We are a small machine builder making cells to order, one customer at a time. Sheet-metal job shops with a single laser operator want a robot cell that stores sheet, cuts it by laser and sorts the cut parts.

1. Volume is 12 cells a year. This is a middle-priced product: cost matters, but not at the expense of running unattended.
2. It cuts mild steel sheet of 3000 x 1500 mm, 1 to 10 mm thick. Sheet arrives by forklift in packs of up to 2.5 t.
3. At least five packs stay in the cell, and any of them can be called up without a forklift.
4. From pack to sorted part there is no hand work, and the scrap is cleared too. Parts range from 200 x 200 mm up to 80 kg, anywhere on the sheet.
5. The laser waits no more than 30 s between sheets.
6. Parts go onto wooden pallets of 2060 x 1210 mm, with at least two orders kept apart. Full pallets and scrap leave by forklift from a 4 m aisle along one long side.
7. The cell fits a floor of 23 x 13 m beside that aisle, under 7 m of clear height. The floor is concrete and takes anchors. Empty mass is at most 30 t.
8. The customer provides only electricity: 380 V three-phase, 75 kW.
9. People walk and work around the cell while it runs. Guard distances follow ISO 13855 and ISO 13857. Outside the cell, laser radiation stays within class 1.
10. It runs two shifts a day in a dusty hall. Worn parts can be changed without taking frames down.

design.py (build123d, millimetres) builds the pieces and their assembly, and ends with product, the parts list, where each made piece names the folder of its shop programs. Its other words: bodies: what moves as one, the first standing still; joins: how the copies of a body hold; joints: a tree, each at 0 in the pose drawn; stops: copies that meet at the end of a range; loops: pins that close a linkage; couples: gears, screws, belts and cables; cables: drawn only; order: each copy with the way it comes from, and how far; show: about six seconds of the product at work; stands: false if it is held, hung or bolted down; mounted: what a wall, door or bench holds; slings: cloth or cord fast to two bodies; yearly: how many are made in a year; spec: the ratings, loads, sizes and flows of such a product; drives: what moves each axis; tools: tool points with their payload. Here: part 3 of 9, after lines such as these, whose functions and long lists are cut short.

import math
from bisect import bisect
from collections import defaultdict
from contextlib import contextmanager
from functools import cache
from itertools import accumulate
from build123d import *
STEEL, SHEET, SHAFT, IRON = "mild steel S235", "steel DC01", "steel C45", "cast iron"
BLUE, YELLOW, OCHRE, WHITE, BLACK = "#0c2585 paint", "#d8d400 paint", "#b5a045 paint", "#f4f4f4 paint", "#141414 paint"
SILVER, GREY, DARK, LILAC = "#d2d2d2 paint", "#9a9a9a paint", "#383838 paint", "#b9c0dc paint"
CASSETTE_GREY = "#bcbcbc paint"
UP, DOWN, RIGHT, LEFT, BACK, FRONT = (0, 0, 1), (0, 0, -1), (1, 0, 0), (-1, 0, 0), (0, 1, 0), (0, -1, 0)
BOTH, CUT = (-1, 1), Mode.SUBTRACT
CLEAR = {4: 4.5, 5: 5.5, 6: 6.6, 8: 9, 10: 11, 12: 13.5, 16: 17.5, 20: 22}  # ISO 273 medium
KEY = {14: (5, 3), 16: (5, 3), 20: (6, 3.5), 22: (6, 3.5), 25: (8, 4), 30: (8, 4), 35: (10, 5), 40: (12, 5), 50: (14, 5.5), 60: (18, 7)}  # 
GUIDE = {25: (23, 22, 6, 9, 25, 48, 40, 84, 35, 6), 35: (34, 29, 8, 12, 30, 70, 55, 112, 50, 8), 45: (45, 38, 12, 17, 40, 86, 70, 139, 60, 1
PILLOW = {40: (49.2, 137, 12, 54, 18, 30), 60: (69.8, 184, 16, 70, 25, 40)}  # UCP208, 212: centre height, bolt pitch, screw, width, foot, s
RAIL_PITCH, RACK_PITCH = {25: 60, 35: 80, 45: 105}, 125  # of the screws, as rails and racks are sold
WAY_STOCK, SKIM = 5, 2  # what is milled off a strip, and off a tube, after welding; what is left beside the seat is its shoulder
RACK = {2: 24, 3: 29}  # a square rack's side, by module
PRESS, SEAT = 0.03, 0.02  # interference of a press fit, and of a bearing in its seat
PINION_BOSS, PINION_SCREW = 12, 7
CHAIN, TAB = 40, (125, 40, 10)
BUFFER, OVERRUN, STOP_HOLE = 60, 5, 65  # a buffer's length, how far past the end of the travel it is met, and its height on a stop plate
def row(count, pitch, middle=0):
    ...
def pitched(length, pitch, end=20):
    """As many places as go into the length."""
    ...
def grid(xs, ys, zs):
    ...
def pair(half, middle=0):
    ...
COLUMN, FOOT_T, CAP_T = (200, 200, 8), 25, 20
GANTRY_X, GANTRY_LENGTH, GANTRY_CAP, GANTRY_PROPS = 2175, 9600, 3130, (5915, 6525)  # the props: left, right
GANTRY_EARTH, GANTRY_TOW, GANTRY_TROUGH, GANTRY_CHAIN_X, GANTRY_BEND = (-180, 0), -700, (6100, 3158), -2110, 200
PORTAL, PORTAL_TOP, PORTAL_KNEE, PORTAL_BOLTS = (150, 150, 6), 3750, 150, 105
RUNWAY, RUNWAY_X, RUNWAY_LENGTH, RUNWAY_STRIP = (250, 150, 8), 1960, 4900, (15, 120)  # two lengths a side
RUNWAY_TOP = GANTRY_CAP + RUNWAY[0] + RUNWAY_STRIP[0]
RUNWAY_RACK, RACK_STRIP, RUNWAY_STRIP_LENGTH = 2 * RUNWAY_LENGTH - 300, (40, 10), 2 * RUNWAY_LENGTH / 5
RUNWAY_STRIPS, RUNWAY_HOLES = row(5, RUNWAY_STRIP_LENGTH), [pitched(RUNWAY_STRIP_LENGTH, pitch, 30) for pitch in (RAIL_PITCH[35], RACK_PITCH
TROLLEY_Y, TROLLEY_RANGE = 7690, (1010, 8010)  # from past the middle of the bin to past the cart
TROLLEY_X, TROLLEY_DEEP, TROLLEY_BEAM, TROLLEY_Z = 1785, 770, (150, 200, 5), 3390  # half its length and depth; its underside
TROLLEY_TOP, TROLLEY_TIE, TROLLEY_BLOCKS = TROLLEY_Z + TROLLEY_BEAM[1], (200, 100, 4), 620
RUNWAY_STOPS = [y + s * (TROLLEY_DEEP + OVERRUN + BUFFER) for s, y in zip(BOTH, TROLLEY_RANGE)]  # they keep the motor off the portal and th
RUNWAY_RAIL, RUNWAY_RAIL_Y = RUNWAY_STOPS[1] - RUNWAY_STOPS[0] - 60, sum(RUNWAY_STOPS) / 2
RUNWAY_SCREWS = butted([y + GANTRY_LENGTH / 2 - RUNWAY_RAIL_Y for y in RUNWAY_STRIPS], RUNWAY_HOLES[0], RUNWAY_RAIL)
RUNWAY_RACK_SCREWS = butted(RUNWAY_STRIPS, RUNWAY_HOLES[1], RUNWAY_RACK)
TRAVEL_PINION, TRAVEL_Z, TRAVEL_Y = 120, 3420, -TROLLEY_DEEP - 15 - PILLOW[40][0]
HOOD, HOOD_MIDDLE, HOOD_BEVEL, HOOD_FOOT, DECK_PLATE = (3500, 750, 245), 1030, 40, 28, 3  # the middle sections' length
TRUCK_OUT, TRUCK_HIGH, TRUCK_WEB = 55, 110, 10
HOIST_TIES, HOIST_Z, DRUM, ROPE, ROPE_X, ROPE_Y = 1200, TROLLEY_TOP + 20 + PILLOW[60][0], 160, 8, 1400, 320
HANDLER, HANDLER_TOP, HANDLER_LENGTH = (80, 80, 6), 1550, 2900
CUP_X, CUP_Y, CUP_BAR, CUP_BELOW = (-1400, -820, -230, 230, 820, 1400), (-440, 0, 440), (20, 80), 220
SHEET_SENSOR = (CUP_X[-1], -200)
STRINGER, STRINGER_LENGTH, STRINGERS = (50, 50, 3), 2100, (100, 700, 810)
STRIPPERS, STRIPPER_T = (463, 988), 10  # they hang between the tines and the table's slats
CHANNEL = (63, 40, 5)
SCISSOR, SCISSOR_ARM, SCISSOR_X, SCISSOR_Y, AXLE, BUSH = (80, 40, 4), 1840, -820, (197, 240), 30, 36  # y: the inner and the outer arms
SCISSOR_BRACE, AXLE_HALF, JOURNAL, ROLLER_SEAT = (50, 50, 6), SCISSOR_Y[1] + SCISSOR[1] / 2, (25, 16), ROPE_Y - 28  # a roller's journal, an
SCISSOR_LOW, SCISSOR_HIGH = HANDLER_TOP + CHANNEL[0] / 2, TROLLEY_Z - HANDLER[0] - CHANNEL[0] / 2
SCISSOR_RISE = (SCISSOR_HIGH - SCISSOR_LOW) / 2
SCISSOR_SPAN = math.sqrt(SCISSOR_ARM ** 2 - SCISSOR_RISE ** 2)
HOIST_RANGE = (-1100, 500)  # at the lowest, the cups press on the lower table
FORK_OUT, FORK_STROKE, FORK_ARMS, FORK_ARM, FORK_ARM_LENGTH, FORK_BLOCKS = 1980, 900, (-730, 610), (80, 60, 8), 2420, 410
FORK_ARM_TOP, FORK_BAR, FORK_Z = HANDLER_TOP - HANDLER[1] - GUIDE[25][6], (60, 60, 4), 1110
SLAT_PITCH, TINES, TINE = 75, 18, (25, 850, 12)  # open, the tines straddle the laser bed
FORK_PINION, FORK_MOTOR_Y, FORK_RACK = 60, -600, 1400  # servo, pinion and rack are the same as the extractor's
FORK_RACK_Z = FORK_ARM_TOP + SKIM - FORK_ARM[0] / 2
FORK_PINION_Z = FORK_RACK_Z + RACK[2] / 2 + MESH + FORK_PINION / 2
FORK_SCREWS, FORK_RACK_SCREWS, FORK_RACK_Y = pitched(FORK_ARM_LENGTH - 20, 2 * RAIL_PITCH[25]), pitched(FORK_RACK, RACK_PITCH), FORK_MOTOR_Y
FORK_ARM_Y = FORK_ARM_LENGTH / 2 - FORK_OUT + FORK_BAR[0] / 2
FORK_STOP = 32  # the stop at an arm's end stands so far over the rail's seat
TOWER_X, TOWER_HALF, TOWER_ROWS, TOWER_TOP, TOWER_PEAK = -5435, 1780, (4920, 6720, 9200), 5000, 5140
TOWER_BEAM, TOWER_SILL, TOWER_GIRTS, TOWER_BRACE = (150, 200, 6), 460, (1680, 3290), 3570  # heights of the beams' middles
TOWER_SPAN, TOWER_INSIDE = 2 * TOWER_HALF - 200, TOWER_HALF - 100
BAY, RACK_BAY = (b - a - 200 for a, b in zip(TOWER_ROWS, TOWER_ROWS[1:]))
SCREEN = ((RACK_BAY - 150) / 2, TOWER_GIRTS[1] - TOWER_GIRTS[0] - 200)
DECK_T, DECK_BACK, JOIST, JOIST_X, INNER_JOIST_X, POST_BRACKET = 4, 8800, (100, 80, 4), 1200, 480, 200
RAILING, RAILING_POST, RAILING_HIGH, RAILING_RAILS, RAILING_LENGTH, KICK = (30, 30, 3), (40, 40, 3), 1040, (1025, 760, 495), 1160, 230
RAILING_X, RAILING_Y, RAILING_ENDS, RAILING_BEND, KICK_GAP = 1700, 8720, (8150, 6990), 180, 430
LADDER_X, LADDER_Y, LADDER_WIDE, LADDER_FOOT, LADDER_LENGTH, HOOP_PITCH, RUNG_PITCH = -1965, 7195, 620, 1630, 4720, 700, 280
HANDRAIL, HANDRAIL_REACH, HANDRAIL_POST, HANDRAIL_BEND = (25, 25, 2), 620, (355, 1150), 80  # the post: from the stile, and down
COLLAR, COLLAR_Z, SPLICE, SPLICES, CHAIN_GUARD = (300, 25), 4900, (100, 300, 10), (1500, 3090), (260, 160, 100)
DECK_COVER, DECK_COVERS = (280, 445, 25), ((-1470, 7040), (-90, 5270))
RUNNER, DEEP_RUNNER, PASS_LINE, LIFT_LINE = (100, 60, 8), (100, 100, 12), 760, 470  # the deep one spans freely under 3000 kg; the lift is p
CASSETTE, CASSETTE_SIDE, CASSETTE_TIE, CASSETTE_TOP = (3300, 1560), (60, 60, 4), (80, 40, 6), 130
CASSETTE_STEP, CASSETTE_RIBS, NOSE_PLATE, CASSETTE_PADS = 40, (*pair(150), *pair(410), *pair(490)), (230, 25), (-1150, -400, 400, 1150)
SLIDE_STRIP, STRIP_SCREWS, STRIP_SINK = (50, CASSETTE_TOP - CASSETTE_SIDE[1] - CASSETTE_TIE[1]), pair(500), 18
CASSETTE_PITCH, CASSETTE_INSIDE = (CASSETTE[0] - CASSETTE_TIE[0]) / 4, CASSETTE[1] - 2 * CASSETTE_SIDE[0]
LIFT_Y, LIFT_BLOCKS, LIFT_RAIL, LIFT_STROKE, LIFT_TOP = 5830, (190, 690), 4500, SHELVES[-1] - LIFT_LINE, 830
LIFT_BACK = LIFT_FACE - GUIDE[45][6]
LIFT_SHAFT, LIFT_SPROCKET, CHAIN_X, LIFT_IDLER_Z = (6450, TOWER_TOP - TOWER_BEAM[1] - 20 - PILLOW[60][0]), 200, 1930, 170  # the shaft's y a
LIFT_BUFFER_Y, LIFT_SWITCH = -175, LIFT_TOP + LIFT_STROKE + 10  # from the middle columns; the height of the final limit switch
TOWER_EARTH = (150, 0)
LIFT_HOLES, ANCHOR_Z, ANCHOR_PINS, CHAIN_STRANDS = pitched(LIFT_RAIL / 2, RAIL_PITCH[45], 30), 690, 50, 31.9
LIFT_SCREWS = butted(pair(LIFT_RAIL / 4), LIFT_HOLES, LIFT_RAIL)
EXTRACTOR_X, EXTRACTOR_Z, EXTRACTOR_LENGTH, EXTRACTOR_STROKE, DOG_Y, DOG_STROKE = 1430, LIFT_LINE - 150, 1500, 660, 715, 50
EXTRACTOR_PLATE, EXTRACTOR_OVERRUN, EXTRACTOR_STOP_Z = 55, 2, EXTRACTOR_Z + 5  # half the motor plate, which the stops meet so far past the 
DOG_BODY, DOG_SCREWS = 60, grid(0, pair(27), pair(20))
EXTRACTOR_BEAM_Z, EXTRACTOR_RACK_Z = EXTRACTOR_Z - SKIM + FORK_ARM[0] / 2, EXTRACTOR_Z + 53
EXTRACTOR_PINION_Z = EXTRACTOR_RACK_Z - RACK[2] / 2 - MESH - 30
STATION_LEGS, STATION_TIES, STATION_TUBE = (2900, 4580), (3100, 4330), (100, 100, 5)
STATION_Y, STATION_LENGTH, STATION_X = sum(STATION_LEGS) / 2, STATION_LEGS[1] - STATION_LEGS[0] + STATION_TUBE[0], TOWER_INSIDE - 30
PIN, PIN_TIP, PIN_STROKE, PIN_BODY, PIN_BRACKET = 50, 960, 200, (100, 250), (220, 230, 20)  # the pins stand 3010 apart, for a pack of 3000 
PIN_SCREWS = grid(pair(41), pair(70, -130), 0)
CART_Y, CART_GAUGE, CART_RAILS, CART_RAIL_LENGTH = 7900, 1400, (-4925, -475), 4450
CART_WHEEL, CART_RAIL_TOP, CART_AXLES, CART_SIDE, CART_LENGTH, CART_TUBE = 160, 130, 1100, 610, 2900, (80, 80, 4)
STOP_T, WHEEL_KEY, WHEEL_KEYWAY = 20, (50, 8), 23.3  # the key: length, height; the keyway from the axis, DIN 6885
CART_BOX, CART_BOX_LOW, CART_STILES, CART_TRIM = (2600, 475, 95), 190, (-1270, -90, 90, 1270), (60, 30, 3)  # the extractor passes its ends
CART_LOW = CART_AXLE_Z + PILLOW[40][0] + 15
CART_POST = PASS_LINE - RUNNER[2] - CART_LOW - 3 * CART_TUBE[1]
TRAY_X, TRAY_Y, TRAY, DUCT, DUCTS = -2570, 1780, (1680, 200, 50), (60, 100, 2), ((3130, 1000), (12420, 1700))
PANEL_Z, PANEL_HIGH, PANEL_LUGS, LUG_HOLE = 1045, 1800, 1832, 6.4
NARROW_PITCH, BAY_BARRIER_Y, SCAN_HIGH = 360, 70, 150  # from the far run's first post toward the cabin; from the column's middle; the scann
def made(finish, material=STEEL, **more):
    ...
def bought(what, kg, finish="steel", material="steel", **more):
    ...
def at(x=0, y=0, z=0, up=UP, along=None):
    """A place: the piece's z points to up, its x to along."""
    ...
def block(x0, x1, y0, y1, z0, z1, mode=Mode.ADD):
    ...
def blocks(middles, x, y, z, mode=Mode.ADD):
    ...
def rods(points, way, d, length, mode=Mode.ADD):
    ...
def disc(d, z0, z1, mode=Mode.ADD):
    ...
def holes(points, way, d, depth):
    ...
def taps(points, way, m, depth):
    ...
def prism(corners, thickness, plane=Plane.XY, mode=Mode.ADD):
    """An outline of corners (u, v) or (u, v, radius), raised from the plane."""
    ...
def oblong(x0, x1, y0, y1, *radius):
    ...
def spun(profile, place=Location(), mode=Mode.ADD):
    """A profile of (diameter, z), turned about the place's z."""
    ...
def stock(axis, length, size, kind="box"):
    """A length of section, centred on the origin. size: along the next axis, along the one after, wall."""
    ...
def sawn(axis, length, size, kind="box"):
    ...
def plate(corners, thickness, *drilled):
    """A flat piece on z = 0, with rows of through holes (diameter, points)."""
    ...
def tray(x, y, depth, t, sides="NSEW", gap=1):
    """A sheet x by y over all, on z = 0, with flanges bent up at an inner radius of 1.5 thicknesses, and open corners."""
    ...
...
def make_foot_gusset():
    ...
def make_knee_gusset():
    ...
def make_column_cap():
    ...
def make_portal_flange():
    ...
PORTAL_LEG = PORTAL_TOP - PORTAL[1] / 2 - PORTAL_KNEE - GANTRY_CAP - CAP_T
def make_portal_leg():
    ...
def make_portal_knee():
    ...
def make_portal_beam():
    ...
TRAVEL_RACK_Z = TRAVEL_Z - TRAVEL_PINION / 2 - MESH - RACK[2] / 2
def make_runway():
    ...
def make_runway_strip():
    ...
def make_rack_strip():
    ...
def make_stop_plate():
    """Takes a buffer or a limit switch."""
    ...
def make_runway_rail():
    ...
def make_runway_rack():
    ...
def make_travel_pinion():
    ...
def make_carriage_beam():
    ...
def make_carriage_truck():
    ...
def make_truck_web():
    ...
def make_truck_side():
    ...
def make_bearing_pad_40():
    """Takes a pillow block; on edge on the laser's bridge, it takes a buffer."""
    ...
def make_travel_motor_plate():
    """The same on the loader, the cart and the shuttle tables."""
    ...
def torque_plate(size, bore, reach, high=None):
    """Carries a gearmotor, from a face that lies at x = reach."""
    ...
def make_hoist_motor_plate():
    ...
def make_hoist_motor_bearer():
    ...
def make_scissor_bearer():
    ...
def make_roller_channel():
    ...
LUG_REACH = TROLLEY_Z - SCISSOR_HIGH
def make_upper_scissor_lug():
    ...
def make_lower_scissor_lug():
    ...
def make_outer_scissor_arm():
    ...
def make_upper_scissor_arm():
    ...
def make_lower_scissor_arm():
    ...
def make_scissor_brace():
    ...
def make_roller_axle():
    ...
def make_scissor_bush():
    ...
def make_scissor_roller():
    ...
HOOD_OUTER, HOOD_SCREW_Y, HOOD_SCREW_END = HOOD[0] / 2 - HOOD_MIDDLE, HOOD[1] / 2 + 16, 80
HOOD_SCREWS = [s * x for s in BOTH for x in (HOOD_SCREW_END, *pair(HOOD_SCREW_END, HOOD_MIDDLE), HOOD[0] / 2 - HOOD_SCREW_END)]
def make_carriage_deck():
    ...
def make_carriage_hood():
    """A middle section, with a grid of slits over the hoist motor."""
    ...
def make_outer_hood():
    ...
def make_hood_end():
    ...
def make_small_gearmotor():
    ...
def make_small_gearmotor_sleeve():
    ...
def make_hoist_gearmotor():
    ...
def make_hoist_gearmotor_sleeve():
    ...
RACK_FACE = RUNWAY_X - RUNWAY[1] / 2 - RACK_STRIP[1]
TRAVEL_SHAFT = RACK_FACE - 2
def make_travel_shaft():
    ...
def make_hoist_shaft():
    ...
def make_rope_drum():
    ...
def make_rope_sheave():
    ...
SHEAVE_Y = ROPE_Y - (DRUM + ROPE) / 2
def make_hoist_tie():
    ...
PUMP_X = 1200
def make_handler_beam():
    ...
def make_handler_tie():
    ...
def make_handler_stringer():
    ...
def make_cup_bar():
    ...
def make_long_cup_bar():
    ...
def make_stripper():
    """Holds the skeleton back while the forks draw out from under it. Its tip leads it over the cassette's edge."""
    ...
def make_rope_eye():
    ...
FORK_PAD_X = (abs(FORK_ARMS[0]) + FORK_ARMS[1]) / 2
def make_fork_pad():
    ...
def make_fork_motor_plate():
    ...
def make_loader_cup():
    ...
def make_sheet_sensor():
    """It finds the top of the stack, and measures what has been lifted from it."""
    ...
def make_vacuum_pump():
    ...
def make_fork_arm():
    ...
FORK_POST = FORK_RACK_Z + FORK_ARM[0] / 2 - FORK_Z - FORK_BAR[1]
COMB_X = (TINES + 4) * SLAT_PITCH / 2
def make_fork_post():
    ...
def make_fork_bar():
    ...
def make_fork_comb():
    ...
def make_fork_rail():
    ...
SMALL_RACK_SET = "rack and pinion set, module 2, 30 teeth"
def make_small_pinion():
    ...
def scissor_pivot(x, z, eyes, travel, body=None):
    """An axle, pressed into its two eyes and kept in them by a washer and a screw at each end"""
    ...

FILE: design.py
def lay_gantry():
    cap_z, strip_z, middle = GANTRY_CAP - CAP_T, RUNWAY_TOP - RUNWAY_STRIP[0] / 2, GANTRY_LENGTH / 2
    flange_holes = grid(pair(PORTAL_BOLTS), pair(PORTAL_BOLTS), GANTRY_CAP + CAP_T)
    with group("gantry frame", [(-100, 0, 0), (0, 0, 4000)]):
        for s, prop in zip(BOTH, GANTRY_PROPS):
            for y in (0, prop, GANTRY_LENGTH):
                with on(frame=at(s * GANTRY_X, y, 0, UP, (-s, 0, 0))):
                    weld(make_gantry_foot, (0, 0, 0), anchored=True)
                    weld(make_gantry_column, (0, 0, (cap_z + FOOT_T) / 2))
                    weld(make_foot_gusset, *[at(COLUMN[0] / 2, v + 6, FOOT_T, FRONT) for v in pair(60)])
                    weld(make_column_cap, (0, 0, cap_z))
                    weld(make_knee_gusset, *[at(COLUMN[0] / 2, v - 6, cap_z, BACK) for v in pair(60)], way=RIGHT)
            with on(frame=at(s * RUNWAY_X, middle, 0, UP, (s, 0, 0))):
                weld(make_runway, *grid(0, pair(RUNWAY_LENGTH / 2), GANTRY_CAP + RUNWAY[0] / 2))
                weld(make_runway_strip, *[at(0, y, strip_z, UP, BACK) for y in RUNWAY_STRIPS])
                weld(make_rack_strip, *[at(-(RUNWAY[1] + RACK_STRIP[1]) / 2, y, TRAVEL_RACK_Z, LEFT) for y in RUNWAY_STRIPS], way=LEFT)
                for e, y in zip(BOTH, RUNWAY_STOPS):
                    with on(frame=at(0, s * (y - middle), RUNWAY_TOP + WAY_STOCK, (0, s * e, 0), (-s * e, 0, 0))):
                        weld(make_stop_plate, Location(), way=BACK)
                        put(make_buffer, at(0, STOP_HOLE, 0, DOWN), way=DOWN)
        weld(make_floor_tray, *[at(-RUNWAY_X - (RUNWAY[1] + TRAY[1]) / 2, y, GANTRY_TROUGH[1], UP, BACK) for y in row(3, TRAY[0], GANTRY_TROUGH[0])])
    earth(Pos(GANTRY_EARTH[0] - GANTRY_X, GANTRY_PROPS[0], FOOT_T))
    racks = []
    for s in BOTH:
        guideway(make_runway_rail, 35, at(s * RUNWAY_X, RUNWAY_RAIL_Y, RUNWAY_TOP, UP, BACK), RUNWAY_SCREWS, pair(TROLLEY_BLOCKS, TROLLEY_Y - RUNWAY_RAIL_Y), "gantry carriage", travel=100)
        racks.append(screw_rack(make_runway_rack, 2, at(s * RACK_FACE, middle, TRAVEL_RACK_Z, (-s, 0, 0), (0, s, 0)), RUNWAY_RACK_SCREWS, 25))
    for y in (0, GANTRY_LENGTH):
        with on(frame=Pos(0, y, 0)):
            with group("portal"):
                knee_x, knee_z = GANTRY_X - PORTAL_KNEE / 2, PORTAL_TOP - PORTAL[1] / 2 - PORTAL_KNEE / 2
                beam = put(make_portal_beam, (0, 0, PORTAL_TOP - PORTAL[1] / 2))
                for s in BOTH:
                    knee = weld(make_portal_knee, at(s * knee_x, 0, knee_z, (s, 0, 1), (-s, 0, 1)), way=(s, 0, 0), to=beam)
                    leg = weld(make_portal_leg, at(s * GANTRY_X, 0, GANTRY_CAP + CAP_T + PORTAL_LEG / 2, (s, 0, 0), UP), way=DOWN, to=knee)
                    weld(make_portal_flange, (s * GANTRY_X, 0, GANTRY_CAP), way=DOWN, to=leg)
            screws(16, 40, [(x + u, v, z) for x in pair(GANTRY_X) for u, v, z in flange_holes])

    truck_z, tie_z, bearer_z = RUNWAY_TOP + GUIDE[35][6], TROLLEY_Z + TROLLEY_BEAM[1] / 2, TROLLEY_Z - HANDLER[1] / 2
    channel_x, channel_y = SCISSOR_X + SCISSOR_SPAN - 30, ROPE_Y + CHANNEL[2]
    with on("gantry carriage", Pos(0, TROLLEY_Y, 0)), group("loader", [(0, 0, 200), (0, -1000, 0), (0, 0, 3000)]):
        with group("gantry carriage"):
            weld(make_carriage_beam, *grid(0, pair(TROLLEY_DEEP - TROLLEY_BEAM[0] / 2), tie_z))
            weld(make_hoist_tie, *[at(x, 0, tie_z, UP, (-x, 0, 0)) for x in (*pair(TROLLEY_X - TROLLEY_TIE[1] / 2), SCISSOR_X)])
            weld(make_hoist_tie, *[at(s * HOIST_TIES, 0, tie_z, UP, (s, 0, 0)) for s in BOTH])
            weld(make_hoist_motor_bearer, (-300, 0, HOIST_Z - 117 - 60))
            weld(make_hoist_motor_plate, at(-306, 0, HOIST_Z, RIGHT, DOWN))
            weld(make_scissor_bearer, *grid(0, pair(ROPE_Y), bearer_z), way=DOWN)
            weld(make_roller_channel, *[at(channel_x, s * channel_y, SCISSOR_HIGH, UP, (0, -s, 0)) for s in BOTH], way=DOWN)
            high_lugs = weld(make_upper_scissor_lug, *[at(SCISSOR_X, y, TROLLEY_Z - (LUG_REACH + 45) / 2, RIGHT, DOWN) for y in pair(SCISSOR_Y[1])], way=DOWN)
            weld(make_bearing_pad_60, *[at(x, 0, TROLLEY_TOP, UP, BACK) for x in pair(HOIST_TIES)])
            weld(make_bearing_pad_40, *[at(x, -TROLLEY_DEEP, TRAVEL_Z, FRONT, UP) for x in pair(TROLLEY_X - 60)], way=FRONT)
            weld(make_travel_motor_plate, at(0, TRAVEL_Y, TRAVEL_Z, RIGHT, BACK), way=FRONT)
            for s in BOTH:
                with on(frame=at(0, 0, truck_z, UP, (s, 0, 0))):
                    weld(make_carriage_truck, (RUNWAY_X, 0, 0), way=RIGHT, but=[make_carriage_beam])
                    weld(make_truck_web, *[at(TROLLEY_X, y + TRUCK_WEB / 2, 20, FRONT) for y in (*pair(250), *pair(TROLLEY_DEEP - TRUCK_WEB / 2))])
                    weld(make_truck_side, at(RUNWAY_X + TRUCK_OUT - TRUCK_WEB, 0, 20, RIGHT))
            weld(make_flat_tab, (-RUNWAY_X - TRUCK_OUT - TAB[0] / 2, GANTRY_TOW, truck_z + TAB[2] / 2), way=LEFT)
            weld(make_flat_tab, at(GANTRY_CHAIN_X + (CHAIN + TAB[2]) / 2, GANTRY_TOW, truck_z + TAB[2] + TAB[0] / 2, RIGHT, UP))  # up to the energy chain's upper run
            for s in BOTH:
                deck = weld(make_carriage_deck, at(0, 0, TROLLEY_TOP, UP, (s, 0, 0)))
                put(make_rivet_nut, *grid(HOOD_SCREWS, s * HOOD_SCREW_Y, TROLLEY_TOP + DECK_PLATE), crimp=deck)
            # travel drive
            seats = [pillow(40, at(x, TRAVEL_Y, TRAVEL_Z, LEFT, DOWN), "travel shaft") for x in pair(TROLLEY_X - 60)]
            travel_motor = gearmotor(make_small_gearmotor, make_small_gearmotor_sleeve, 120, at(12, TRAVEL_Y, TRAVEL_Z, RIGHT, BACK), "travel shaft", 12)
            put(make_travel_shaft, at(0, TRAVEL_Y, TRAVEL_Z, RIGHT, BACK), way=RIGHT, travel=2 * TRAVEL_SHAFT, body="travel shaft", press=[*seats, travel_motor[1]])
            pinions = [slide_on(make_travel_pinion, at(s * TRAVEL_SHAFT, TRAVEL_Y, TRAVEL_Z, (-s, 0, 0), BACK), 40, "travel shaft") for s in BOTH]
            # hoist
            seats = [pillow(60, at(x, 0, HOIST_Z, RIGHT, BACK), "hoist shaft") for x in pair(HOIST_TIES)]
            hoist_motor = gearmotor(make_hoist_gearmotor, make_hoist_gearmotor_sleeve, 220, at(-294, 0, HOIST_Z, RIGHT, DOWN), "hoist shaft", 12)
            put(make_hoist_shaft, at(0, 0, HOIST_Z, RIGHT, DOWN), way=RIGHT, travel=3000, body="hoist shaft", press=[*seats, hoist_motor[1]])
            for s in BOTH:
                slide_on(make_rope_drum, at(s * ROPE_X, 0, HOIST_Z, (-s, 0, 0), DOWN), 60, "hoist shaft", [(0, 0, -185), (-300, 0, 0)])
                face = s * (HOIST_TIES + TROLLEY_TIE[1] / 2)
                put(make_rope_sheave, *[at(face, y, tie_z, (s, 0, 0)) for y in pair(SHEAVE_Y)], way=DOWN)
                screws(8, 20, [p for y in pair(SHEAVE_Y) for p in grid(face + s * 12, pair(32, y), pair(32, tie_z))], (-s, 0, 0))
            weld(make_hood_end, *[at(s * (HOOD[0] / 2 - 2), 0, TROLLEY_TOP, (-s, 0, 0), (0, -s, 0)) for s in BOTH])
            for section, x in ((make_carriage_hood, HOOD_MIDDLE / 2), (make_outer_hood, HOOD_MIDDLE + HOOD_OUTER / 2)):
                put(section, *[at(u, 0, TROLLEY_TOP + DECK_PLATE + HOOD[2], DOWN) for u in pair(x)], travel=300)
            screws(6, 16, grid(HOOD_SCREWS, pair(HOOD_SCREW_Y), TROLLEY_TOP + DECK_PLATE + 2))
        joint("gantry", "slide", "frame", "gantry carriage", (0, 0, truck_z), BACK, [y - TROLLEY_Y for y in TROLLEY_RANGE])
        couple("travel shaft", "gantry", -roll(TRAVEL_PINION), pinions[0], racks[0], unit=True)
        drive("gantry", travel_motor, 4000, 10000, 500)

        # Two stages of crossed arms. The inner arms run on bushes; the axles are pressed into the outer ones.
        left, right, mid = SCISSOR_X, SCISSOR_X + SCISSOR_SPAN, SCISSOR_X + SCISSOR_SPAN / 2
        waist, eyes = SCISSOR_LOW + SCISSOR_RISE, {}
        with group("scissors", [(320, 0, 0), (0, 0, -300)]):
            for body, arm, z, s in (("upper inner arms", make_upper_scissor_arm, waist, -1), ("lower inner arms", make_lower_scissor_arm, SCISSOR_LOW, -1),
                                    ("upper outer arms", make_outer_scissor_arm, waist, 1), ("lower outer arms", make_outer_scissor_arm, SCISSOR_LOW, 1)):
                lean = at(mid, 0, z + SCISSOR_RISE / 2, (-s * SCISSOR_RISE, 0, SCISSOR_SPAN), (SCISSOR_SPAN, 0, s * SCISSOR_RISE))
                with on(body, lean):
                    if s > 0:
                        eyes[body] = [put(arm, (0, e * SCISSOR_Y[1], 0), way=(0, e, 0)) for e in BOTH]
                        continue
                    with group(body, DOWN):
                        eyes[body] = put(arm, *grid(0, pair(SCISSOR_Y[0]), 0))
                        weld(make_scissor_brace, *grid(pair(SCISSOR_ARM / 4), 0, 0), to=eyes[body])
                        for e, eye in zip(BOTH, eyes[body]):
                            xs = row(3, SCISSOR_ARM / 2)[:3 if z == waist else 2]
                            put(make_scissor_bush, *[at(x, e * (SCISSOR_Y[0] + SCISSOR[1] / 2), 0, (0, e, 0)) for x in xs], way=(0, e, 0), travel=45, press=eye)
            for body, x, z in (("upper outer arms", mid, waist + SCISSOR_RISE / 2), ("upper outer arms", left, waist), ("lower outer arms", right, waist), ("lower outer arms", mid, waist - SCISSOR_RISE / 2)):
                scissor_pivot(x, z, eyes[body], 540, body)
            for body, z in (("upper outer arms", SCISSOR_HIGH), ("lower inner arms", SCISSOR_LOW)):
                pin = put(make_roller_axle, at(right, 0, z, BACK), way=FRONT, travel=640, body=body, press=eyes[body])
                for e in BOTH:
                    put(make_scissor_roller, at(right, e * ROLLER_SEAT, z, (0, e, 0)), way=(0, e, 0), travel=40, body=body, press=pin)
        scissor_pivot(left, SCISSOR_HIGH, high_lugs, 700)
        under = HANDLER_TOP - HANDLER[1]
        with on("handler"), group("handler", [(-320, 0, 0), (0, 0, -400)]):
            weld(make_handler_beam, *grid(0, pair(ROPE_Y), HANDLER_TOP - HANDLER[1] / 2))
            weld(make_handler_tie, *grid([*pair(ROPE_X - 80), *pair(PUMP_X + 15)], 0, HANDLER_TOP - 1.5 * HANDLER[2] - STRINGER[1] / 2))
            weld(make_cup_bar, *grid(CUP_X[::5], 0, under - CUP_BAR[0] / 2), way=DOWN)
            weld(make_long_cup_bar, *grid(CUP_X[1:5], 0, under - CUP_BAR[0] / 2), way=DOWN)
            weld(make_handler_stringer, *grid(0, [s * y for s in BOTH for y in STRINGERS], under + STRINGER[1] / 2))
            weld(make_stripper, *[at(e * x - s * STRIPPER_T / 2, s * STRINGERS[2], under, (s, 0, 0), (0, s, 0)) for s in BOTH for e in BOTH for x in STRIPPERS], way=DOWN)
            weld(make_roller_channel, *[at(channel_x, s * channel_y, SCISSOR_LOW, UP, (0, -s, 0)) for s in BOTH])
            low_lugs = weld(make_lower_scissor_lug, *[at(SCISSOR_X, y, under + (LUG_REACH + 45) / 2, RIGHT, UP) for y in pair(SCISSOR_Y[0])])
            weld(make_rope_eye, *[at(x, y + 6, HANDLER_TOP, FRONT) for x in pair(ROPE_X) for y in pair(ROPE_Y)])
            weld(make_fork_pad, *grid(pair(FORK_PAD_X), pair(FORK_BLOCKS), under))
            plate_x = FORK_ARMS[1] - FORK_ARM[1] / 2 - RACK[2] - 14
            weld(make_fork_motor_plate, *[at(s * plate_x, s * FORK_MOTOR_Y, FORK_PINION_Z, (s, 0, 0), (0, s, 0)) for s in BOTH])
            for s, lug in zip(BOTH, low_lugs):
                put(make_scissor_bush, at(SCISSOR_X, s * (SCISSOR_Y[0] + SCISSOR[1] / 2), SCISSOR_LOW, (0, s, 0)), way=(0, s, 0), travel=45, press=lug)
            for s, fork in ((1, "near fork"), (-1, "far fork")):
                with on(frame=at(0, 0, 0, UP, (s, 0, 0))):
                    with on(fork), group(fork, DOWN):
                        weld(make_fork_bar, (0, -FORK_OUT, FORK_Z + FORK_BAR[1] / 2))
                        weld(make_fork_comb, *grid(pair(COMB_X), -FORK_OUT, FORK_Z - TINE[2]), way=DOWN)
                        weld(make_fork_post, *grid(FORK_ARMS, -FORK_OUT, FORK_Z + FORK_BAR[1] + FORK_POST / 2))
                        weld(make_fork_arm, *grid(FORK_ARMS, FORK_ARM_Y, FORK_RACK_Z))
                        weld(make_flat_tab, *[at(x, FORK_ARM_Y + (FORK_ARM_LENGTH + TAB[2]) / 2, FORK_ARM_TOP + FORK_STOP - TAB[0] / 2, BACK, UP) for x in FORK_ARMS], way=BACK)
                        weld(make_truck_web, *[at(x + TRUCK_WEB / 2, FORK_BAR[0] / 2 - FORK_OUT, FORK_RACK_Z - FORK_ARM[0] / 2, LEFT, BACK) for x in FORK_ARMS], way=LEFT)
                        for x in FORK_ARMS:
                            guideway(make_fork_rail, 25, at(x, FORK_ARM_Y, FORK_ARM_TOP, UP, BACK), FORK_SCREWS, pair(FORK_BLOCKS, -FORK_ARM_Y), "handler", 20)
                        teeth = screw_rack(make_extractor_rack, 2, at(FORK_ARMS[1] - FORK_ARM[1] / 2, FORK_RACK_Y, FORK_RACK_Z, LEFT, BACK), FORK_RACK_SCREWS, 25)
                    screws(6, 30, [p for x in FORK_ARMS for y in pair(FORK_BLOCKS) for p in block_holes(25, x, y, under + 20)])
                    *motor, pinion = servo(make_extractor_servo, make_extractor_servo_shaft, 80, at(plate_x, FORK_MOTOR_Y, FORK_PINION_Z, RIGHT), fork + " pinion", 20, (make_small_pinion, 16 - PINION_BOSS, 22), 40)
                    joint(fork, "slide", "handler", fork, (0, 0, FORK_ARM_TOP), BACK, (0, FORK_STROKE))
                    couple(fork + " pinion", fork, roll(FORK_PINION), pinion, teeth, unit=True)
                    drive(fork, motor, 3600, 5750, 185)
            put(make_loader_cup, *grid(CUP_X, CUP_Y, under - CUP_BAR[0]), way=DOWN)
            put(make_sheet_sensor, (*SHEET_SENSOR, under - CUP_BAR[0]), way=DOWN)
            put(make_nut_m16, *grid(CUP_X, CUP_Y, under), (*SHEET_SENSOR, under), travel=40)
        scissor_pivot(left, SCISSOR_LOW, eyes["lower outer arms"], 700, "lower outer arms")
        with on("handler"):
            put(make_vacuum_pump, (PUMP_X, 0, HANDLER_TOP), travel=100)
            screws(6, 16, grid(pair(50, PUMP_X), pair(ROPE_Y), HANDLER_TOP + 8), singly=True)
        joint("upper inner arms", "hinge", "gantry carriage", "upper inner arms", (left, 0, SCISSOR_HIGH), BACK)
        joint("upper outer arms", "hinge", "upper inner arms", "upper outer arms", (mid, 0, waist + SCISSOR_RISE / 2), BACK)
        joint("lower inner arms", "hinge", "upper outer arms", "lower inner arms", (left, 0, waist), BACK)
        joint("lower outer arms", "hinge", "upper inner arms", "lower outer arms", (right, 0, waist), BACK)
        joint("hoist", "slide", "gantry carriage", "handler", (0, 0, HANDLER_TOP), DOWN, HOIST_RANGE)
        for a, b, x, z in (("lower inner arms", "lower outer arms", mid, waist - SCISSOR_RISE / 2), ("handler", "lower outer arms", left, SCISSOR_LOW)):
            LOOPS.append({"between": [a, b], "at": point((x, 0, z)), "axis": BACK})
        for a, b, z in (("gantry carriage", "upper outer arms", SCISSOR_HIGH), ("handler", "lower inner arms", SCISSOR_LOW)):
            LOOPS.append({"between": [a, b], "at": point((right, 0, z)), "axis": BACK, "type": "slot", "along": RIGHT})
        couple("hoist shaft", "hoist", -roll(DRUM + ROPE), cable=True)
        TOOLS.append({"on": "Handler beam-1", "at": point((0, 0, under - CUP_BAR[0] - CUP_BELOW)), "payload_kg": 500})
        drive("hoist", hoist_motor, 21000, 42000, 167)
        wrap = (DRUM + ROPE) / 2
        for x in pair(ROPE_X):
            for s in BOTH:
                over = [(x, s * (SHEAVE_Y + wrap * math.cos(a)), tie_z + wrap * math.sin(a)) for a in map(math.radians, (70, 35, 0))]
                cable(ROPE, ("hoist shaft", (x, 0, HOIST_Z + s * wrap)), ("gantry carriage", (x, s * wrap * 0.6, HOIST_Z + s * wrap * 0.8), *over), ("handler", (x, s * ROPE_Y, HANDLER_TOP + 80)), finish="blackened steel")
    with on("gantry carriage", Pos(0, TROLLEY_Y, 0)):
        screws(8, 35, [p for x in pair(RUNWAY_X) for y in pair(TROLLEY_BLOCKS) for p in block_holes(35, x, y, truck_z + 20)])


# ---------------------------------------------------------------- tower frame
@made(BLUE)
def make_tower_foot():
    return plate(oblong(-200, 200, -200, 200, 10), FOOT_T, (26, grid(pair(150), pair(150), 0)), (40, [(0, 0)]), (8, [TOWER_EARTH]), (12, [(0, LIFT_BUFFER_Y)]))


@made(BLUE)
def make_tower_column():
    """Tapped on two faces for the lift bay's light barriers"""
    heights = pair(PANEL_LUGS / 2, PANEL_Z - (TOWER_PEAK + FOOT_T) / 2)
    with BuildPart() as piece:
        stock("Z", TOWER_PEAK - FOOT_T, COLUMN)
        taps(grid(0, -COLUMN[1] / 2, heights), BACK, 5, COLUMN[2])
        taps(grid(-COLUMN[0] / 2, BAY_BARRIER_Y, heights), RIGHT, 5, COLUMN[2])
    return piece.part


@made(BLUE)
def make_tower_back_column():
    return sawn("Z", TOWER_TOP - FOOT_T, COLUMN)


@made(SILVER)
def make_back_column_cap():
    return plate(oblong(-100, 100, -100, 100, 12), 6)


@made(SILVER)
def make_column_collar():
    (side, t), half = COLLAR, COLUMN[0] / 2
    return plate([(-half, half), (half, half), (half, -half), (side / 2, -half), (side / 2, side / 2, 10), (-half, side / 2)], t)


@made(SILVER)
def make_splice_plate():
    wide, high, t = SPLICE
    return plate(oblong(-wide / 2, wide / 2, -high / 2, high / 2, 5), t)


@made(BLUE, SHEET)
def make_chain_guard():
    with BuildPart() as piece:
        tray(*CHAIN_GUARD, 6, "E")
    return piece.part


@made(BLUE)
def make_tower_beam():
    return sawn("X", TOWER_SPAN, TOWER_BEAM)


@made(BLUE)
def make_bay_beam():
    return sawn("X", BAY, TOWER_BEAM)


@made(BLUE)
def make_rack_beam():
    return sawn("X", RACK_BAY, TOWER_BEAM)


@made(BLUE)
def make_rack_post():
    return sawn("Z", SCREEN[1], (100, 150, 5))


@bought("framed steel mesh screen 1065 x 1410", 11, "#2a2a2a paint")
def make_tower_screen():
    wide, high = SCREEN
    with BuildPart() as piece:
        mesh(wide - 40, high - 40, (100, 35), 10)
        blocks(grid(pair(wide / 2 - 20), 0, 0), 40, high, 20)
        blocks(grid(0, pair(high / 2 - 20), 0), wide, 40, 20)
    return piece.part


@made(BLUE)
def make_bay_joist():
    return sawn("Y", TOWER_ROWS[1] - TOWER_ROWS[0] - TOWER_BEAM[0], JOIST)


@made(BLUE)
def make_rack_joist():
    return sawn("X", 2 * TOWER_HALF - TOWER_BEAM[0], (JOIST[1], JOIST[0], JOIST[2]))


@made(BLUE)
def make_post_bracket():
    return sawn("X", POST_BRACKET, (JOIST[1], JOIST[0], JOIST[2]))


DECK_FRONT = TOWER_ROWS[1] + 55


@made("#b4b4b4 paint")
def make_rear_deck():
    with BuildPart() as piece:
        prism(oblong(1, TOWER_HALF - 45, 1, (DECK_BACK - DECK_FRONT) / 2), DECK_T)
        block(TOWER_INSIDE - 5, TOWER_HALF, 0, 50, 0, DECK_T, CUT)  # clears the column
    return piece.part


@made("#b4b4b4 paint")
def make_front_deck():
    x, y = JOIST_X - 20, BAY / 2 + 45
    return plate([(-x, -y), (x, -y), (x, y), (260, y), (260, y - 180), (-260, y - 180), (-260, y), (-x, y)], DECK_T)


@made(SILVER)
def make_side_deck():
    return plate(oblong(JOIST_X + 20, TOWER_INSIDE - 5, -BAY / 2 - 45, BAY / 2 + 45), DECK_T)


@made(OCHRE)
def make_railing_post():
    return sawn("Z", RAILING_HIGH, RAILING_POST)


@made(OCHRE)
def make_railing_bar():
    return sawn("X", RAILING_LENGTH - 2 * RAILING_POST[0], RAILING)


@made(OCHRE, SHEET)
def make_kick_plate():
    return plate(oblong(-RAILING_LENGTH / 2, RAILING_LENGTH / 2, 5, KICK), 3)

@made(OCHRE, SHEET)
def make_corner_kick_plate():
    """From the gap in the rear railing, rolled round the corner."""
    half = (KICK - 5) / 2
    with BuildPart() as piece:
        block(KICK_GAP + RAILING_BEND - RAILING_X, 0, -half, half, 0, 3)
        fold(Location(), -half, half, 3, (90, RAILING_BEND - RAILING[0] / 2, RAILING_Y - RAILING_BEND - RAILING_ENDS[0]))
    return piece.part


@made("#b4b4b4 paint", SHEET)
def make_deck_cover():
    with BuildPart() as piece:
        tray(*DECK_COVER, 3)
    return piece.part


def bent(corners, radius, wide, high, wall=0):
    """Square tube or flat bar that is bent in the plane z = 0, round the corners between its two ends."""
    with BuildPart() as piece:
        with BuildLine() as path:
            FilletPolyline(*corners, radius=radius)
        with BuildSketch(Plane(corners[0], z_dir=Vector(corners[1]) - Vector(corners[0]), x_dir=UP)):
            if wall:
                RectangleRounded(high, wide, 1.5 * wall)
                RectangleRounded(high - 2 * wall, wide - 2 * wall, 0.5 * wall, mode=CUT)
            else:
                Rectangle(high, wide)
        sweep(path=path.wire())
    return piece.part


REAR_RAIL = [(-RAILING_X, RAILING_ENDS[0]), (-RAILING_X, RAILING_Y), (RAILING_X, RAILING_Y), (RAILING_X, RAILING_ENDS[1])]
EXIT_RAIL = [(0, 0), (HANDRAIL_REACH, 0), (HANDRAIL_REACH, -160)]
EXIT_POST = [(0, -HANDRAIL_POST[1]), (HANDRAIL_POST[0], -HANDRAIL_POST[1]), (HANDRAIL_POST[0], -HANDRAIL[0] / 2)]
HOOP_BEND, HOOP_BAR = 300, (5, 40)
HOOP = [(30, -LADDER_WIDE / 2 - 27.5), (-600, -LADDER_WIDE / 2 - 27.5), (-600, LADDER_WIDE / 2 + 27.5), (30, LADDER_WIDE / 2 + 27.5)]


@made(OCHRE)
def make_rear_rail():
    return bent(REAR_RAIL, RAILING_BEND, *RAILING)


@made(OCHRE)
def make_ladder_hoop():
    return bent(HOOP, HOOP_BEND, *HOOP_BAR)


@made(OCHRE)
def make_exit_rail():
    return bent(EXIT_RAIL, HANDRAIL_BEND, *HANDRAIL)


@made(OCHRE)
def make_exit_post():
    return bent(EXIT_POST, HANDRAIL_BEND, *HANDRAIL)


@made(OCHRE)
def make_ladder_stile():
    return sawn("Z", LADDER_LENGTH, (60, 25, 2))


@made(OCHRE)
def make_ladder_rung():
    return sawn("Y", LADDER_WIDE, (25, 25))


@made(OCHRE)
def make_cage_bar():
    return sawn("Z", 6 * HOOP_PITCH + 40, (5, 30))


@made(OCHRE)
def make_ladder_bracket():
    return sawn("X", -LADDER_X - 30 - TOWER_HALF - TOWER_BEAM[0] / 2, (20, 60))


SHELF_RUNNER, STUB_RUNNER = TOWER_ROWS[2] - TOWER_ROWS[1] + 160, 220


def nosed_runner(length):
    """Both ends are cut back toward the top."""
    with BuildPart() as piece:
        stock("X", length, DEEP_RUNNER, "angle")
        for s in BOTH:
            split(bisect_by=Plane((s * length / 2, 0, 0), z_dir=Vector(-s, 0, 0).rotate(Axis.Y, -s * 30)))
    return piece.part


@made(SILVER)
def make_shelf_runner():
    return nosed_runner(SHELF_RUNNER)


@made(SILVER)
def make_stub_runner():
    """Bridges the gap between the lift and the cart."""
    return nosed_runner(STUB_RUNNER)


@made(BLACK)
def make_runner():
    return sawn("X", CASSETTE[1], RUNNER, "angle")


@made(BLUE)
def make_station_runner():
    return sawn("X", STATION_LENGTH, RUNNER, "angle")


@made(CASSETTE_GREY)
def make_cassette_side():
    return sawn("X", CASSETTE[0], CASSETTE_SIDE)


@made(CASSETTE_GREY)
def make_cassette_tie():
    with BuildPart() as piece:
        stock("X", CASSETTE_INSIDE, CASSETTE_TIE)
        taps(grid(STRIP_SCREWS, 0, -CASSETTE_TIE[1] / 2), UP, 6, CASSETTE_TIE[2])
    return piece.part


@made(CASSETTE_GREY)
def make_catch_bar():
    """Half way across the cassette, where the dogs take it for their second stroke."""
    return sawn("X", CASSETTE_PITCH - CASSETTE_TIE[0], CASSETTE_SIDE)


@made(GREY)
def make_cassette_nose():
    """Fits the stepped front, and leads the cassette between the runners."""
    (long, t), step_z = NOSE_PLATE, CASSETTE_TOP - CASSETTE_SIDE[1]
    return plate([(0, 10), (0, step_z), (CASSETTE_STEP, step_z), (CASSETTE_STEP, CASSETTE_TOP), (-long / 2, CASSETTE_TOP, 200), (-long, 50, 25), (-long, 10, 15)], t)


@bought("slide rail 50 x 30, UHMW polyethylene, cut to length and counterbored", 2, "white plastic", "HDPE")
def make_slide_strip():
    """Lies between the cassette's sides, which take its drag."""
    (wide, high), half = SLIDE_STRIP, CASSETTE_INSIDE / 2 - 2
    with BuildPart() as piece:
        prism([(-half, high), (-half, 6), (20 - half, 0), (half - 20, 0), (half, 6), (half, high)], wide, Plane.XZ.offset(-wide / 2))
        holes(grid(STRIP_SCREWS, 0, 0), UP, 7.5, high)
        holes(grid(STRIP_SCREWS, 0, 0), UP, 15, STRIP_SINK)
    return piece.part


@bought("steel sheet 3000 x 1500 x 3", 106, "#bcd3c8 paint", prop=True)
def make_next_sheet():
    return plate(oblong(-1500, 1500, -750, 750), 3)


# ---------------------------------------------------------------- lift and extractor
LIFT_STRIP = (70, 20)
LIFT_SEAT = (Pos(0, 0, LIFT_STRIP[1] / 2), WAY_STOCK, [(-LIFT_STRIP[0] / 2, GUIDE[45][0] / 2)], [(12, LIFT_HOLES, 0, LIFT_STRIP[1])])


@made(BLUE)
def make_lift_strip():
    return rail_strip(LIFT_RAIL / 2, LIFT_STRIP, LIFT_SEAT)


@bought(GUIDE_45, 47)
def make_lift_rail():
    return rail(45, LIFT_RAIL, LIFT_SCREWS)


@made(BLACK)
def make_lift_cheek():
    back = LIFT_BACK - 20 - LIFT_Y
    top = [(230, LIFT_TOP, 80), (200, 680, 40), (90, 620, 60), (40, 525, 40), (-280, 525, 100), (-540, 730, 60), (-620, LIFT_TOP, 40), (-790, LIFT_TOP, 40)]
    return plate([(-790, 120), (back, 120), (back, LIFT_TOP), *top], 20)


@made(BLACK)
def make_lift_back_plate():
    """Its lower edge lands on a buffer."""
    wing, low = CHAIN_X - TOWER_HALF + 25, FOOT_T + BUFFER + OVERRUN
    return plate([(-80, low), (80, low), (80, ANCHOR_Z - 140), (wing, ANCHOR_Z - 60), (wing, ANCHOR_Z + 60), (-80, ANCHOR_Z + 60)], 20, (CLEAR[10], [p for z in LIFT_BLOCKS for p in block_holes(45, 0, z)]))


@made(BLACK)
def make_chain_anchor():
    """A tongue for one strand of the chain, with the holes of its two connecting links."""
    return plate([(0, -30), (8, -30), (8, -62, 8), (32, -62, 8), (32, 62, 8), (8, 62, 8), (8, 30), (0, 30)], 15, (8.5, grid(20, pair(ANCHOR_PINS), 0)))


@made(BLACK)
def make_lift_beam():
    return sawn("X", 2 * TOWER_HALF - 20, PORTAL)


@made(BLACK)
def make_lift_outrigger():
    return sawn("X", 170, FORK_BAR)


@made(BLACK)
def make_extractor_shelf():
    return plate(oblong(-35, TOWER_HALF - 10 - EXTRACTOR_X, -110, 110), 20, (CLEAR[6], [p for y in pair(45) for p in block_holes(25, 0, y)]))


@made(BLACK)
def make_extractor_motor_plate():
    return plate(oblong(*pair(EXTRACTOR_PLATE), EXTRACTOR_Z - GUIDE[25][6] - EXTRACTOR_PINION_Z, EXTRACTOR_PLATE), 12, (6, servo_holes(80)), (72, [(0, 0)]))


EXTRACTOR_SCREWS, EXTRACTOR_RACK_SCREWS = pitched(EXTRACTOR_LENGTH, 2 * RAIL_PITCH[25]), FORK_RACK_SCREWS
EXTRACTOR_SEAT = (at(0, 0, SKIM - FORK_ARM[0] / 2, DOWN, BACK), SKIM, [tuple(pair(FORK_ARM[1] / 2))], [(6, EXTRACTOR_SCREWS, 0, FORK_ARM[2] - SKIM)])


@made(BLACK)
def make_extractor_beam():
    with BuildPart() as piece:
        stock("Y", EXTRACTOR_LENGTH, FORK_ARM)
        milled_seats(EXTRACTOR_LENGTH, EXTRACTOR_SEAT)
        taps(grid(FORK_ARM[1] / 2, EXTRACTOR_RACK_SCREWS, EXTRACTOR_RACK_Z - EXTRACTOR_BEAM_Z), LEFT, 8, FORK_ARM[2])
        taps([(-FORK_ARM[1] / 2, y + v, z) for y in pair(DOG_Y) for _, v, z in DOG_SCREWS], RIGHT, 6, FORK_ARM[2])
    return piece.part


@made(BLACK)
def make_extractor_tie():
    return sawn("X", 2 * EXTRACTOR_X - FORK_ARM[1], FORK_BAR)


@bought(GUIDE_25, 4.8, "blackened steel")
def make_extractor_rail():
    return rail(25, EXTRACTOR_LENGTH, EXTRACTOR_SCREWS)


@bought(SMALL_RACK_SET, 5.6, "blackened steel")
def make_extractor_rack():
    return rack(2, FORK_RACK, EXTRACTOR_RACK_SCREWS)


DOG = "stopper air cylinder 40 x 50, rod 25, 6 bar, with its 24 V valve and reed switches"
EXTRACTOR_SERVO = "brake servo 750 W 380 V 3000 rpm 2.4 N m, absolute encoder, brake 3.2 N m, with planetary gearbox 50 to 1"


@bought(DOG, 1.1, BLACK, "aluminium")
def make_dog_cylinder():
    with BuildPart() as piece:
        block(-DOG_BODY, 0, -34, 34, -45, 75)
        rods([(-DOG_BODY / 2, 0, -38)], UP, 40.1, 75, CUT)
        rods([(-DOG_BODY / 2, 0, 0)], UP, 25.1, 75, CUT)
        holes(DOG_SCREWS, LEFT, CLEAR[6], DOG_BODY)
        holes([(-20, y, z) for _, y, z in DOG_SCREWS], LEFT, 11, DOG_BODY)
    return piece.part


@bought(DOG, 0.6)
def make_dog_pin():
    with BuildPart() as piece:
        spun([(0, -37.9), (40, -37.9), (40, -14), (25, -14), (25, 100), (0, 100)], Pos(-DOG_BODY / 2, 0, 0))
    return piece.part


@bought(EXTRACTOR_SERVO, 5, BLACK)
def make_extractor_servo():
    return servo_case(80, 155, 22, 75)


@bought(EXTRACTOR_SERVO, 1)
def make_extractor_servo_shaft():
    return servo_rotor(80, 155, 22, 36, 75)


@made(BLUE)
def make_bearing_pad_60():
    return plate(oblong(-120, 120, -40, 40, 5), 20, (16, grid(pair(PILLOW[60][1] / 2), 0, 0)))


@made(BLUE)
def make_lift_motor_plate():
    return torque_plate(340, 60, TOWER_ROWS[1] - TOWER_BEAM[0] / 2 - LIFT_SHAFT[0], TOWER_TOP - 20 - LIFT_SHAFT[1])


@made(BLUE)
def make_idler_plate():
    return plate(oblong(-60, 330, -90, 90, 10), 20, (20, [(0, 0)]))


LIFT_GEARMOTOR = "brake motor 11 kW 380 V 1460 rpm 72 N m, absolute encoder, brake 150 N m, with hollow-shaft gearbox 90 to 1"


@bought(LIFT_GEARMOTOR, 260, GREY)
def make_lift_gearmotor():
    return gearmotor_case(340, 60, 260, 640)


@bought(LIFT_GEARMOTOR, 45)
def make_lift_gearmotor_sleeve():
    return gearmotor_sleeve(340, 60)


@bought("keyed shafting 60 h9, C45, cut to length", 84)
def make_lift_shaft():
    return keyed_shaft(60, 2 * CHAIN_X + 50)


@bought("duplex sprocket 16B-2, 25 teeth, bore 60", 7)
def make_lift_sprocket():
    return hub(LIFT_SPROCKET - 24, 46, 60)


@bought("duplex idler sprocket 16B-2, 25 teeth, on a bearing and stud M20", 7)
def make_lift_idler():
    return stud_unit([(40, 0), (40, 7), (LIFT_SPROCKET - 24, 7), (LIFT_SPROCKET - 24, 53)], 20, 20)


# ---------------------------------------------------------------- forklift station and cassette cart
@made(BLUE)
def make_station_foot():
    return plate(oblong(-170, 170, -130, 130, 10), 20, (18, grid(pair(125), pair(90), 0)), (30, [(0, 0)]))


@made(BLUE)
def make_station_leg():
    return sawn("Z", PASS_LINE - RUNNER[2] - STATION_TUBE[1] - 20, STATION_TUBE)


@made(BLUE)
def make_station_side():
    return sawn("Y", STATION_LENGTH, STATION_TUBE)


@made(BLUE)
def make_pin_bracket():
    wide, high, t = PIN_BRACKET
    return plate([(-wide / 2, -high, 20), (wide / 2, -high, 20), (wide / 2, -10), (-wide / 2, -10)], t, (8, PIN_SCREWS))


LOCATING_PIN = "retracting locating pin 50 on an air cylinder 63 x 200, 6 bar, with its 24 V valve and reed switches"


@bought(LOCATING_PIN, 4.5, "aluminium", "aluminium")
def make_pin_cylinder():
    """Its top lies at z = 0."""
    side, high = PIN_BODY
    with BuildPart() as piece:
        prism(oblong(-side / 2, side / 2, -side / 2, side / 2, 5), high, Plane.XY.offset(-high))
        disc(63.1, 9.9 - high, -21.9, CUT)
        disc(PIN + 0.1, -22, 0, CUT)
        holes([(-side / 2, y, z) for y, z, _ in PIN_SCREWS], RIGHT, CLEAR[8], side)
        holes([(-side / 2, y, z) for y, z, _ in PIN_SCREWS], RIGHT, 14, side - 15)
    return piece.part


@bought(LOCATING_PIN, 3.2, "chrome")
def make_locating_pin():
    """It sinks below the cassette before that is drawn in."""
    tip = PIN_TIP - PASS_LINE + RUNNER[2]
    with BuildPart() as piece:
        spun([(0, -40), (63, -40), (63, -22), (PIN, -22), (PIN, tip - 80), (12, tip), (0, tip)])
    return piece.part


@made(BLUE)
def make_station_tie():
    return sawn("X", 2 * STATION_X - STATION_TUBE[0], CART_TUBE)


@made(LILAC)
def make_cart_track_beam():
    return sawn("X", CART_RAIL_LENGTH, CART_TUBE)


@made("steel")
def make_cart_rail():
    return sawn("X", CART_RAIL_LENGTH, (40, 40))


@made(LILAC)
def make_cart_track_tie():
    return sawn("Y", CART_GAUGE - CART_TUBE[0], FORK_BAR)


@made(LILAC)
def make_cart_track_stringer():
    return sawn("X", CART_RAIL_LENGTH, (60, 30, 3))


@made(BLUE)
def make_cart_track_foot():
    return plate(oblong(-70, 70, -110, 110, 10), CART_RAIL_TOP - 40 - CART_TUBE[1], (18, grid(0, pair(78), 0)))


@made(LILAC)
def make_cart_stop():
    inward = CART_GAUGE / 2 - CART_SIDE
    return plate(oblong(-40, inward + 40, 20, CART_LOW + 80, 8), STOP_T, (12, [(inward, CART_LOW + 40)]))


@made(LILAC)
def make_cart_sill():
    return sawn("X", CART_LENGTH, CART_TUBE)


@made(LILAC)
def make_cart_top():
    return sawn("X", 2 * TOWER_INSIDE, CART_TUBE)


@made(LILAC)
def make_cart_tie():
    return sawn("Y", 2 * CART_SIDE - CART_TUBE[0], CART_TUBE)


@made(LILAC)
def make_cart_bearer():
    return sawn("Y", CASSETTE[1], CART_TUBE)


@made(LILAC)
def make_cart_post():
    return sawn("Z", CART_POST, FORK_BAR)


@made("#55565e paint", SHEET)
def make_cart_side_panel():
    with BuildPart() as piece:
        tray(*CART_BOX, 2, "NEW")
    return piece.part


@made(LILAC)
def make_cart_stile():
    return sawn("Z", CART_BOX[1] - CART_TRIM[0] - 5, CART_TRIM)


@made(LILAC)
def make_cart_trim():
    return sawn("X", CART_BOX[0], CART_TRIM)


@made(LILAC)
def make_cart_bracket():
    """Carries the top's overhang."""
    reach, high = TOWER_INSIDE - CART_BOX[0] / 2, CART_BOX_LOW + CART_BOX[1] - CART_LOW
    with BuildPart() as piece:
        prism([(0, 0), (150, 0), (reach, high - 70), (reach, high), (0, high)], 6)
        prism([(150, 110, 10), (reach - 80, high - 80, 10), (150, high - 80, 10)], 6, mode=CUT)
    return piece.part


@made("#55565e paint", SHEET)
def make_cart_end_panel():
    return plate(oblong(-CART_SIDE - 15, CART_SIDE + 15, 5, CART_POST - 5), 2)


def wheel_blank():
    with BuildPart() as blank:
        spun([(40 - 2 * PRESS, 0), (CART_WHEEL + 30, 0), (CART_WHEEL + 30, 12), (CART_WHEEL, 12), (CART_WHEEL, 58), (CART_WHEEL - 4, 60), (40 - 2 * PRESS, 60)])
    return blank.part


@made("steel", SHAFT)
def make_cart_wheel():
    with BuildPart() as piece:
        add(wheel_blank())
        block(0, WHEEL_KEYWAY, -KEY[40][0] / 2, KEY[40][0] / 2, 0, 60, CUT)
    return piece.part


@bought("key steel 12 x 8 h9, C45, cut to length", 0.038)
def make_wheel_key():
    """The axle's keyway runs through, so the key is set with retaining compound."""
    (long, high), (wide, deep) = WHEEL_KEY, KEY[40]
    with BuildPart() as piece:
        blocks([(20 - deep + high / 2, 0, 30)], high, wide - SEAT, long)
    return piece.part


@bought("keyed shafting 40 h6, C45, cut to length", 14)
def make_cart_axle():
    return keyed_shaft(40, CART_GAUGE + 60)


def runners(make, x, y, z, section=RUNNER, **how):
    """Two angles along y whose flat legs, at height z, point to each other."""
    return [weld(make, at(s * x, y, z - section[2], UP, (0, s, 0)), **how) for s in BOTH]


def cassette(y, z, under, way, sheet=None):
    """It slides on two plastic rails, whose friction keeps it where the dogs leave it."""
    upper, lower, ties_x, side_y = CASSETTE_TOP - CASSETTE_SIDE[1] / 2, CASSETTE_TOP - 1.5 * CASSETTE_SIDE[1], row(5, CASSETTE_PITCH), (CASSETTE[1] - CASSETTE_SIDE[0]) / 2
    with on(frame=Pos(0, y, z)), group("cassette", way):
        weld(make_cassette_side, *grid(0, pair(side_y), lower))
        weld(make_cassette_tie, *[at(x, 0, SLIDE_STRIP[1] + CASSETTE_TIE[1] / 2, UP, BACK) for x in ties_x])
        weld(make_catch_bar, *grid(pair(1.5 * CASSETTE_PITCH), 0, lower))
        sides = weld(make_cassette_side, *grid(0, pair(side_y - CASSETTE_STEP), upper))
        weld(make_cassette_side, *grid(0, CASSETTE_RIBS, upper))
        weld(make_cassette_nose, *[at(x - NOSE_PLATE[1] / 2, -CASSETTE[1] / 2, 0, RIGHT) for x in ties_x[::4]], way=FRONT)
        weld(make_flat_tab, *[at(x, CASSETTE_STEP - (CASSETTE[1] + TAB[2]) / 2, upper, FRONT) for x in CASSETTE_PADS], way=FRONT)
        strips = put(make_slide_strip, *[at(x, 0, 0, UP, BACK) for x in ties_x[::4]], way=DOWN)
        screws(6, 20, grid(ties_x[::4], STRIP_SCREWS, STRIP_SINK), UP)
        if sheet:
            put(sheet, (0, 0, CASSETTE_TOP), rests=sides)
    JOINS.extend([strip, runner, "rests"] for strip, runner in zip(strips, under))
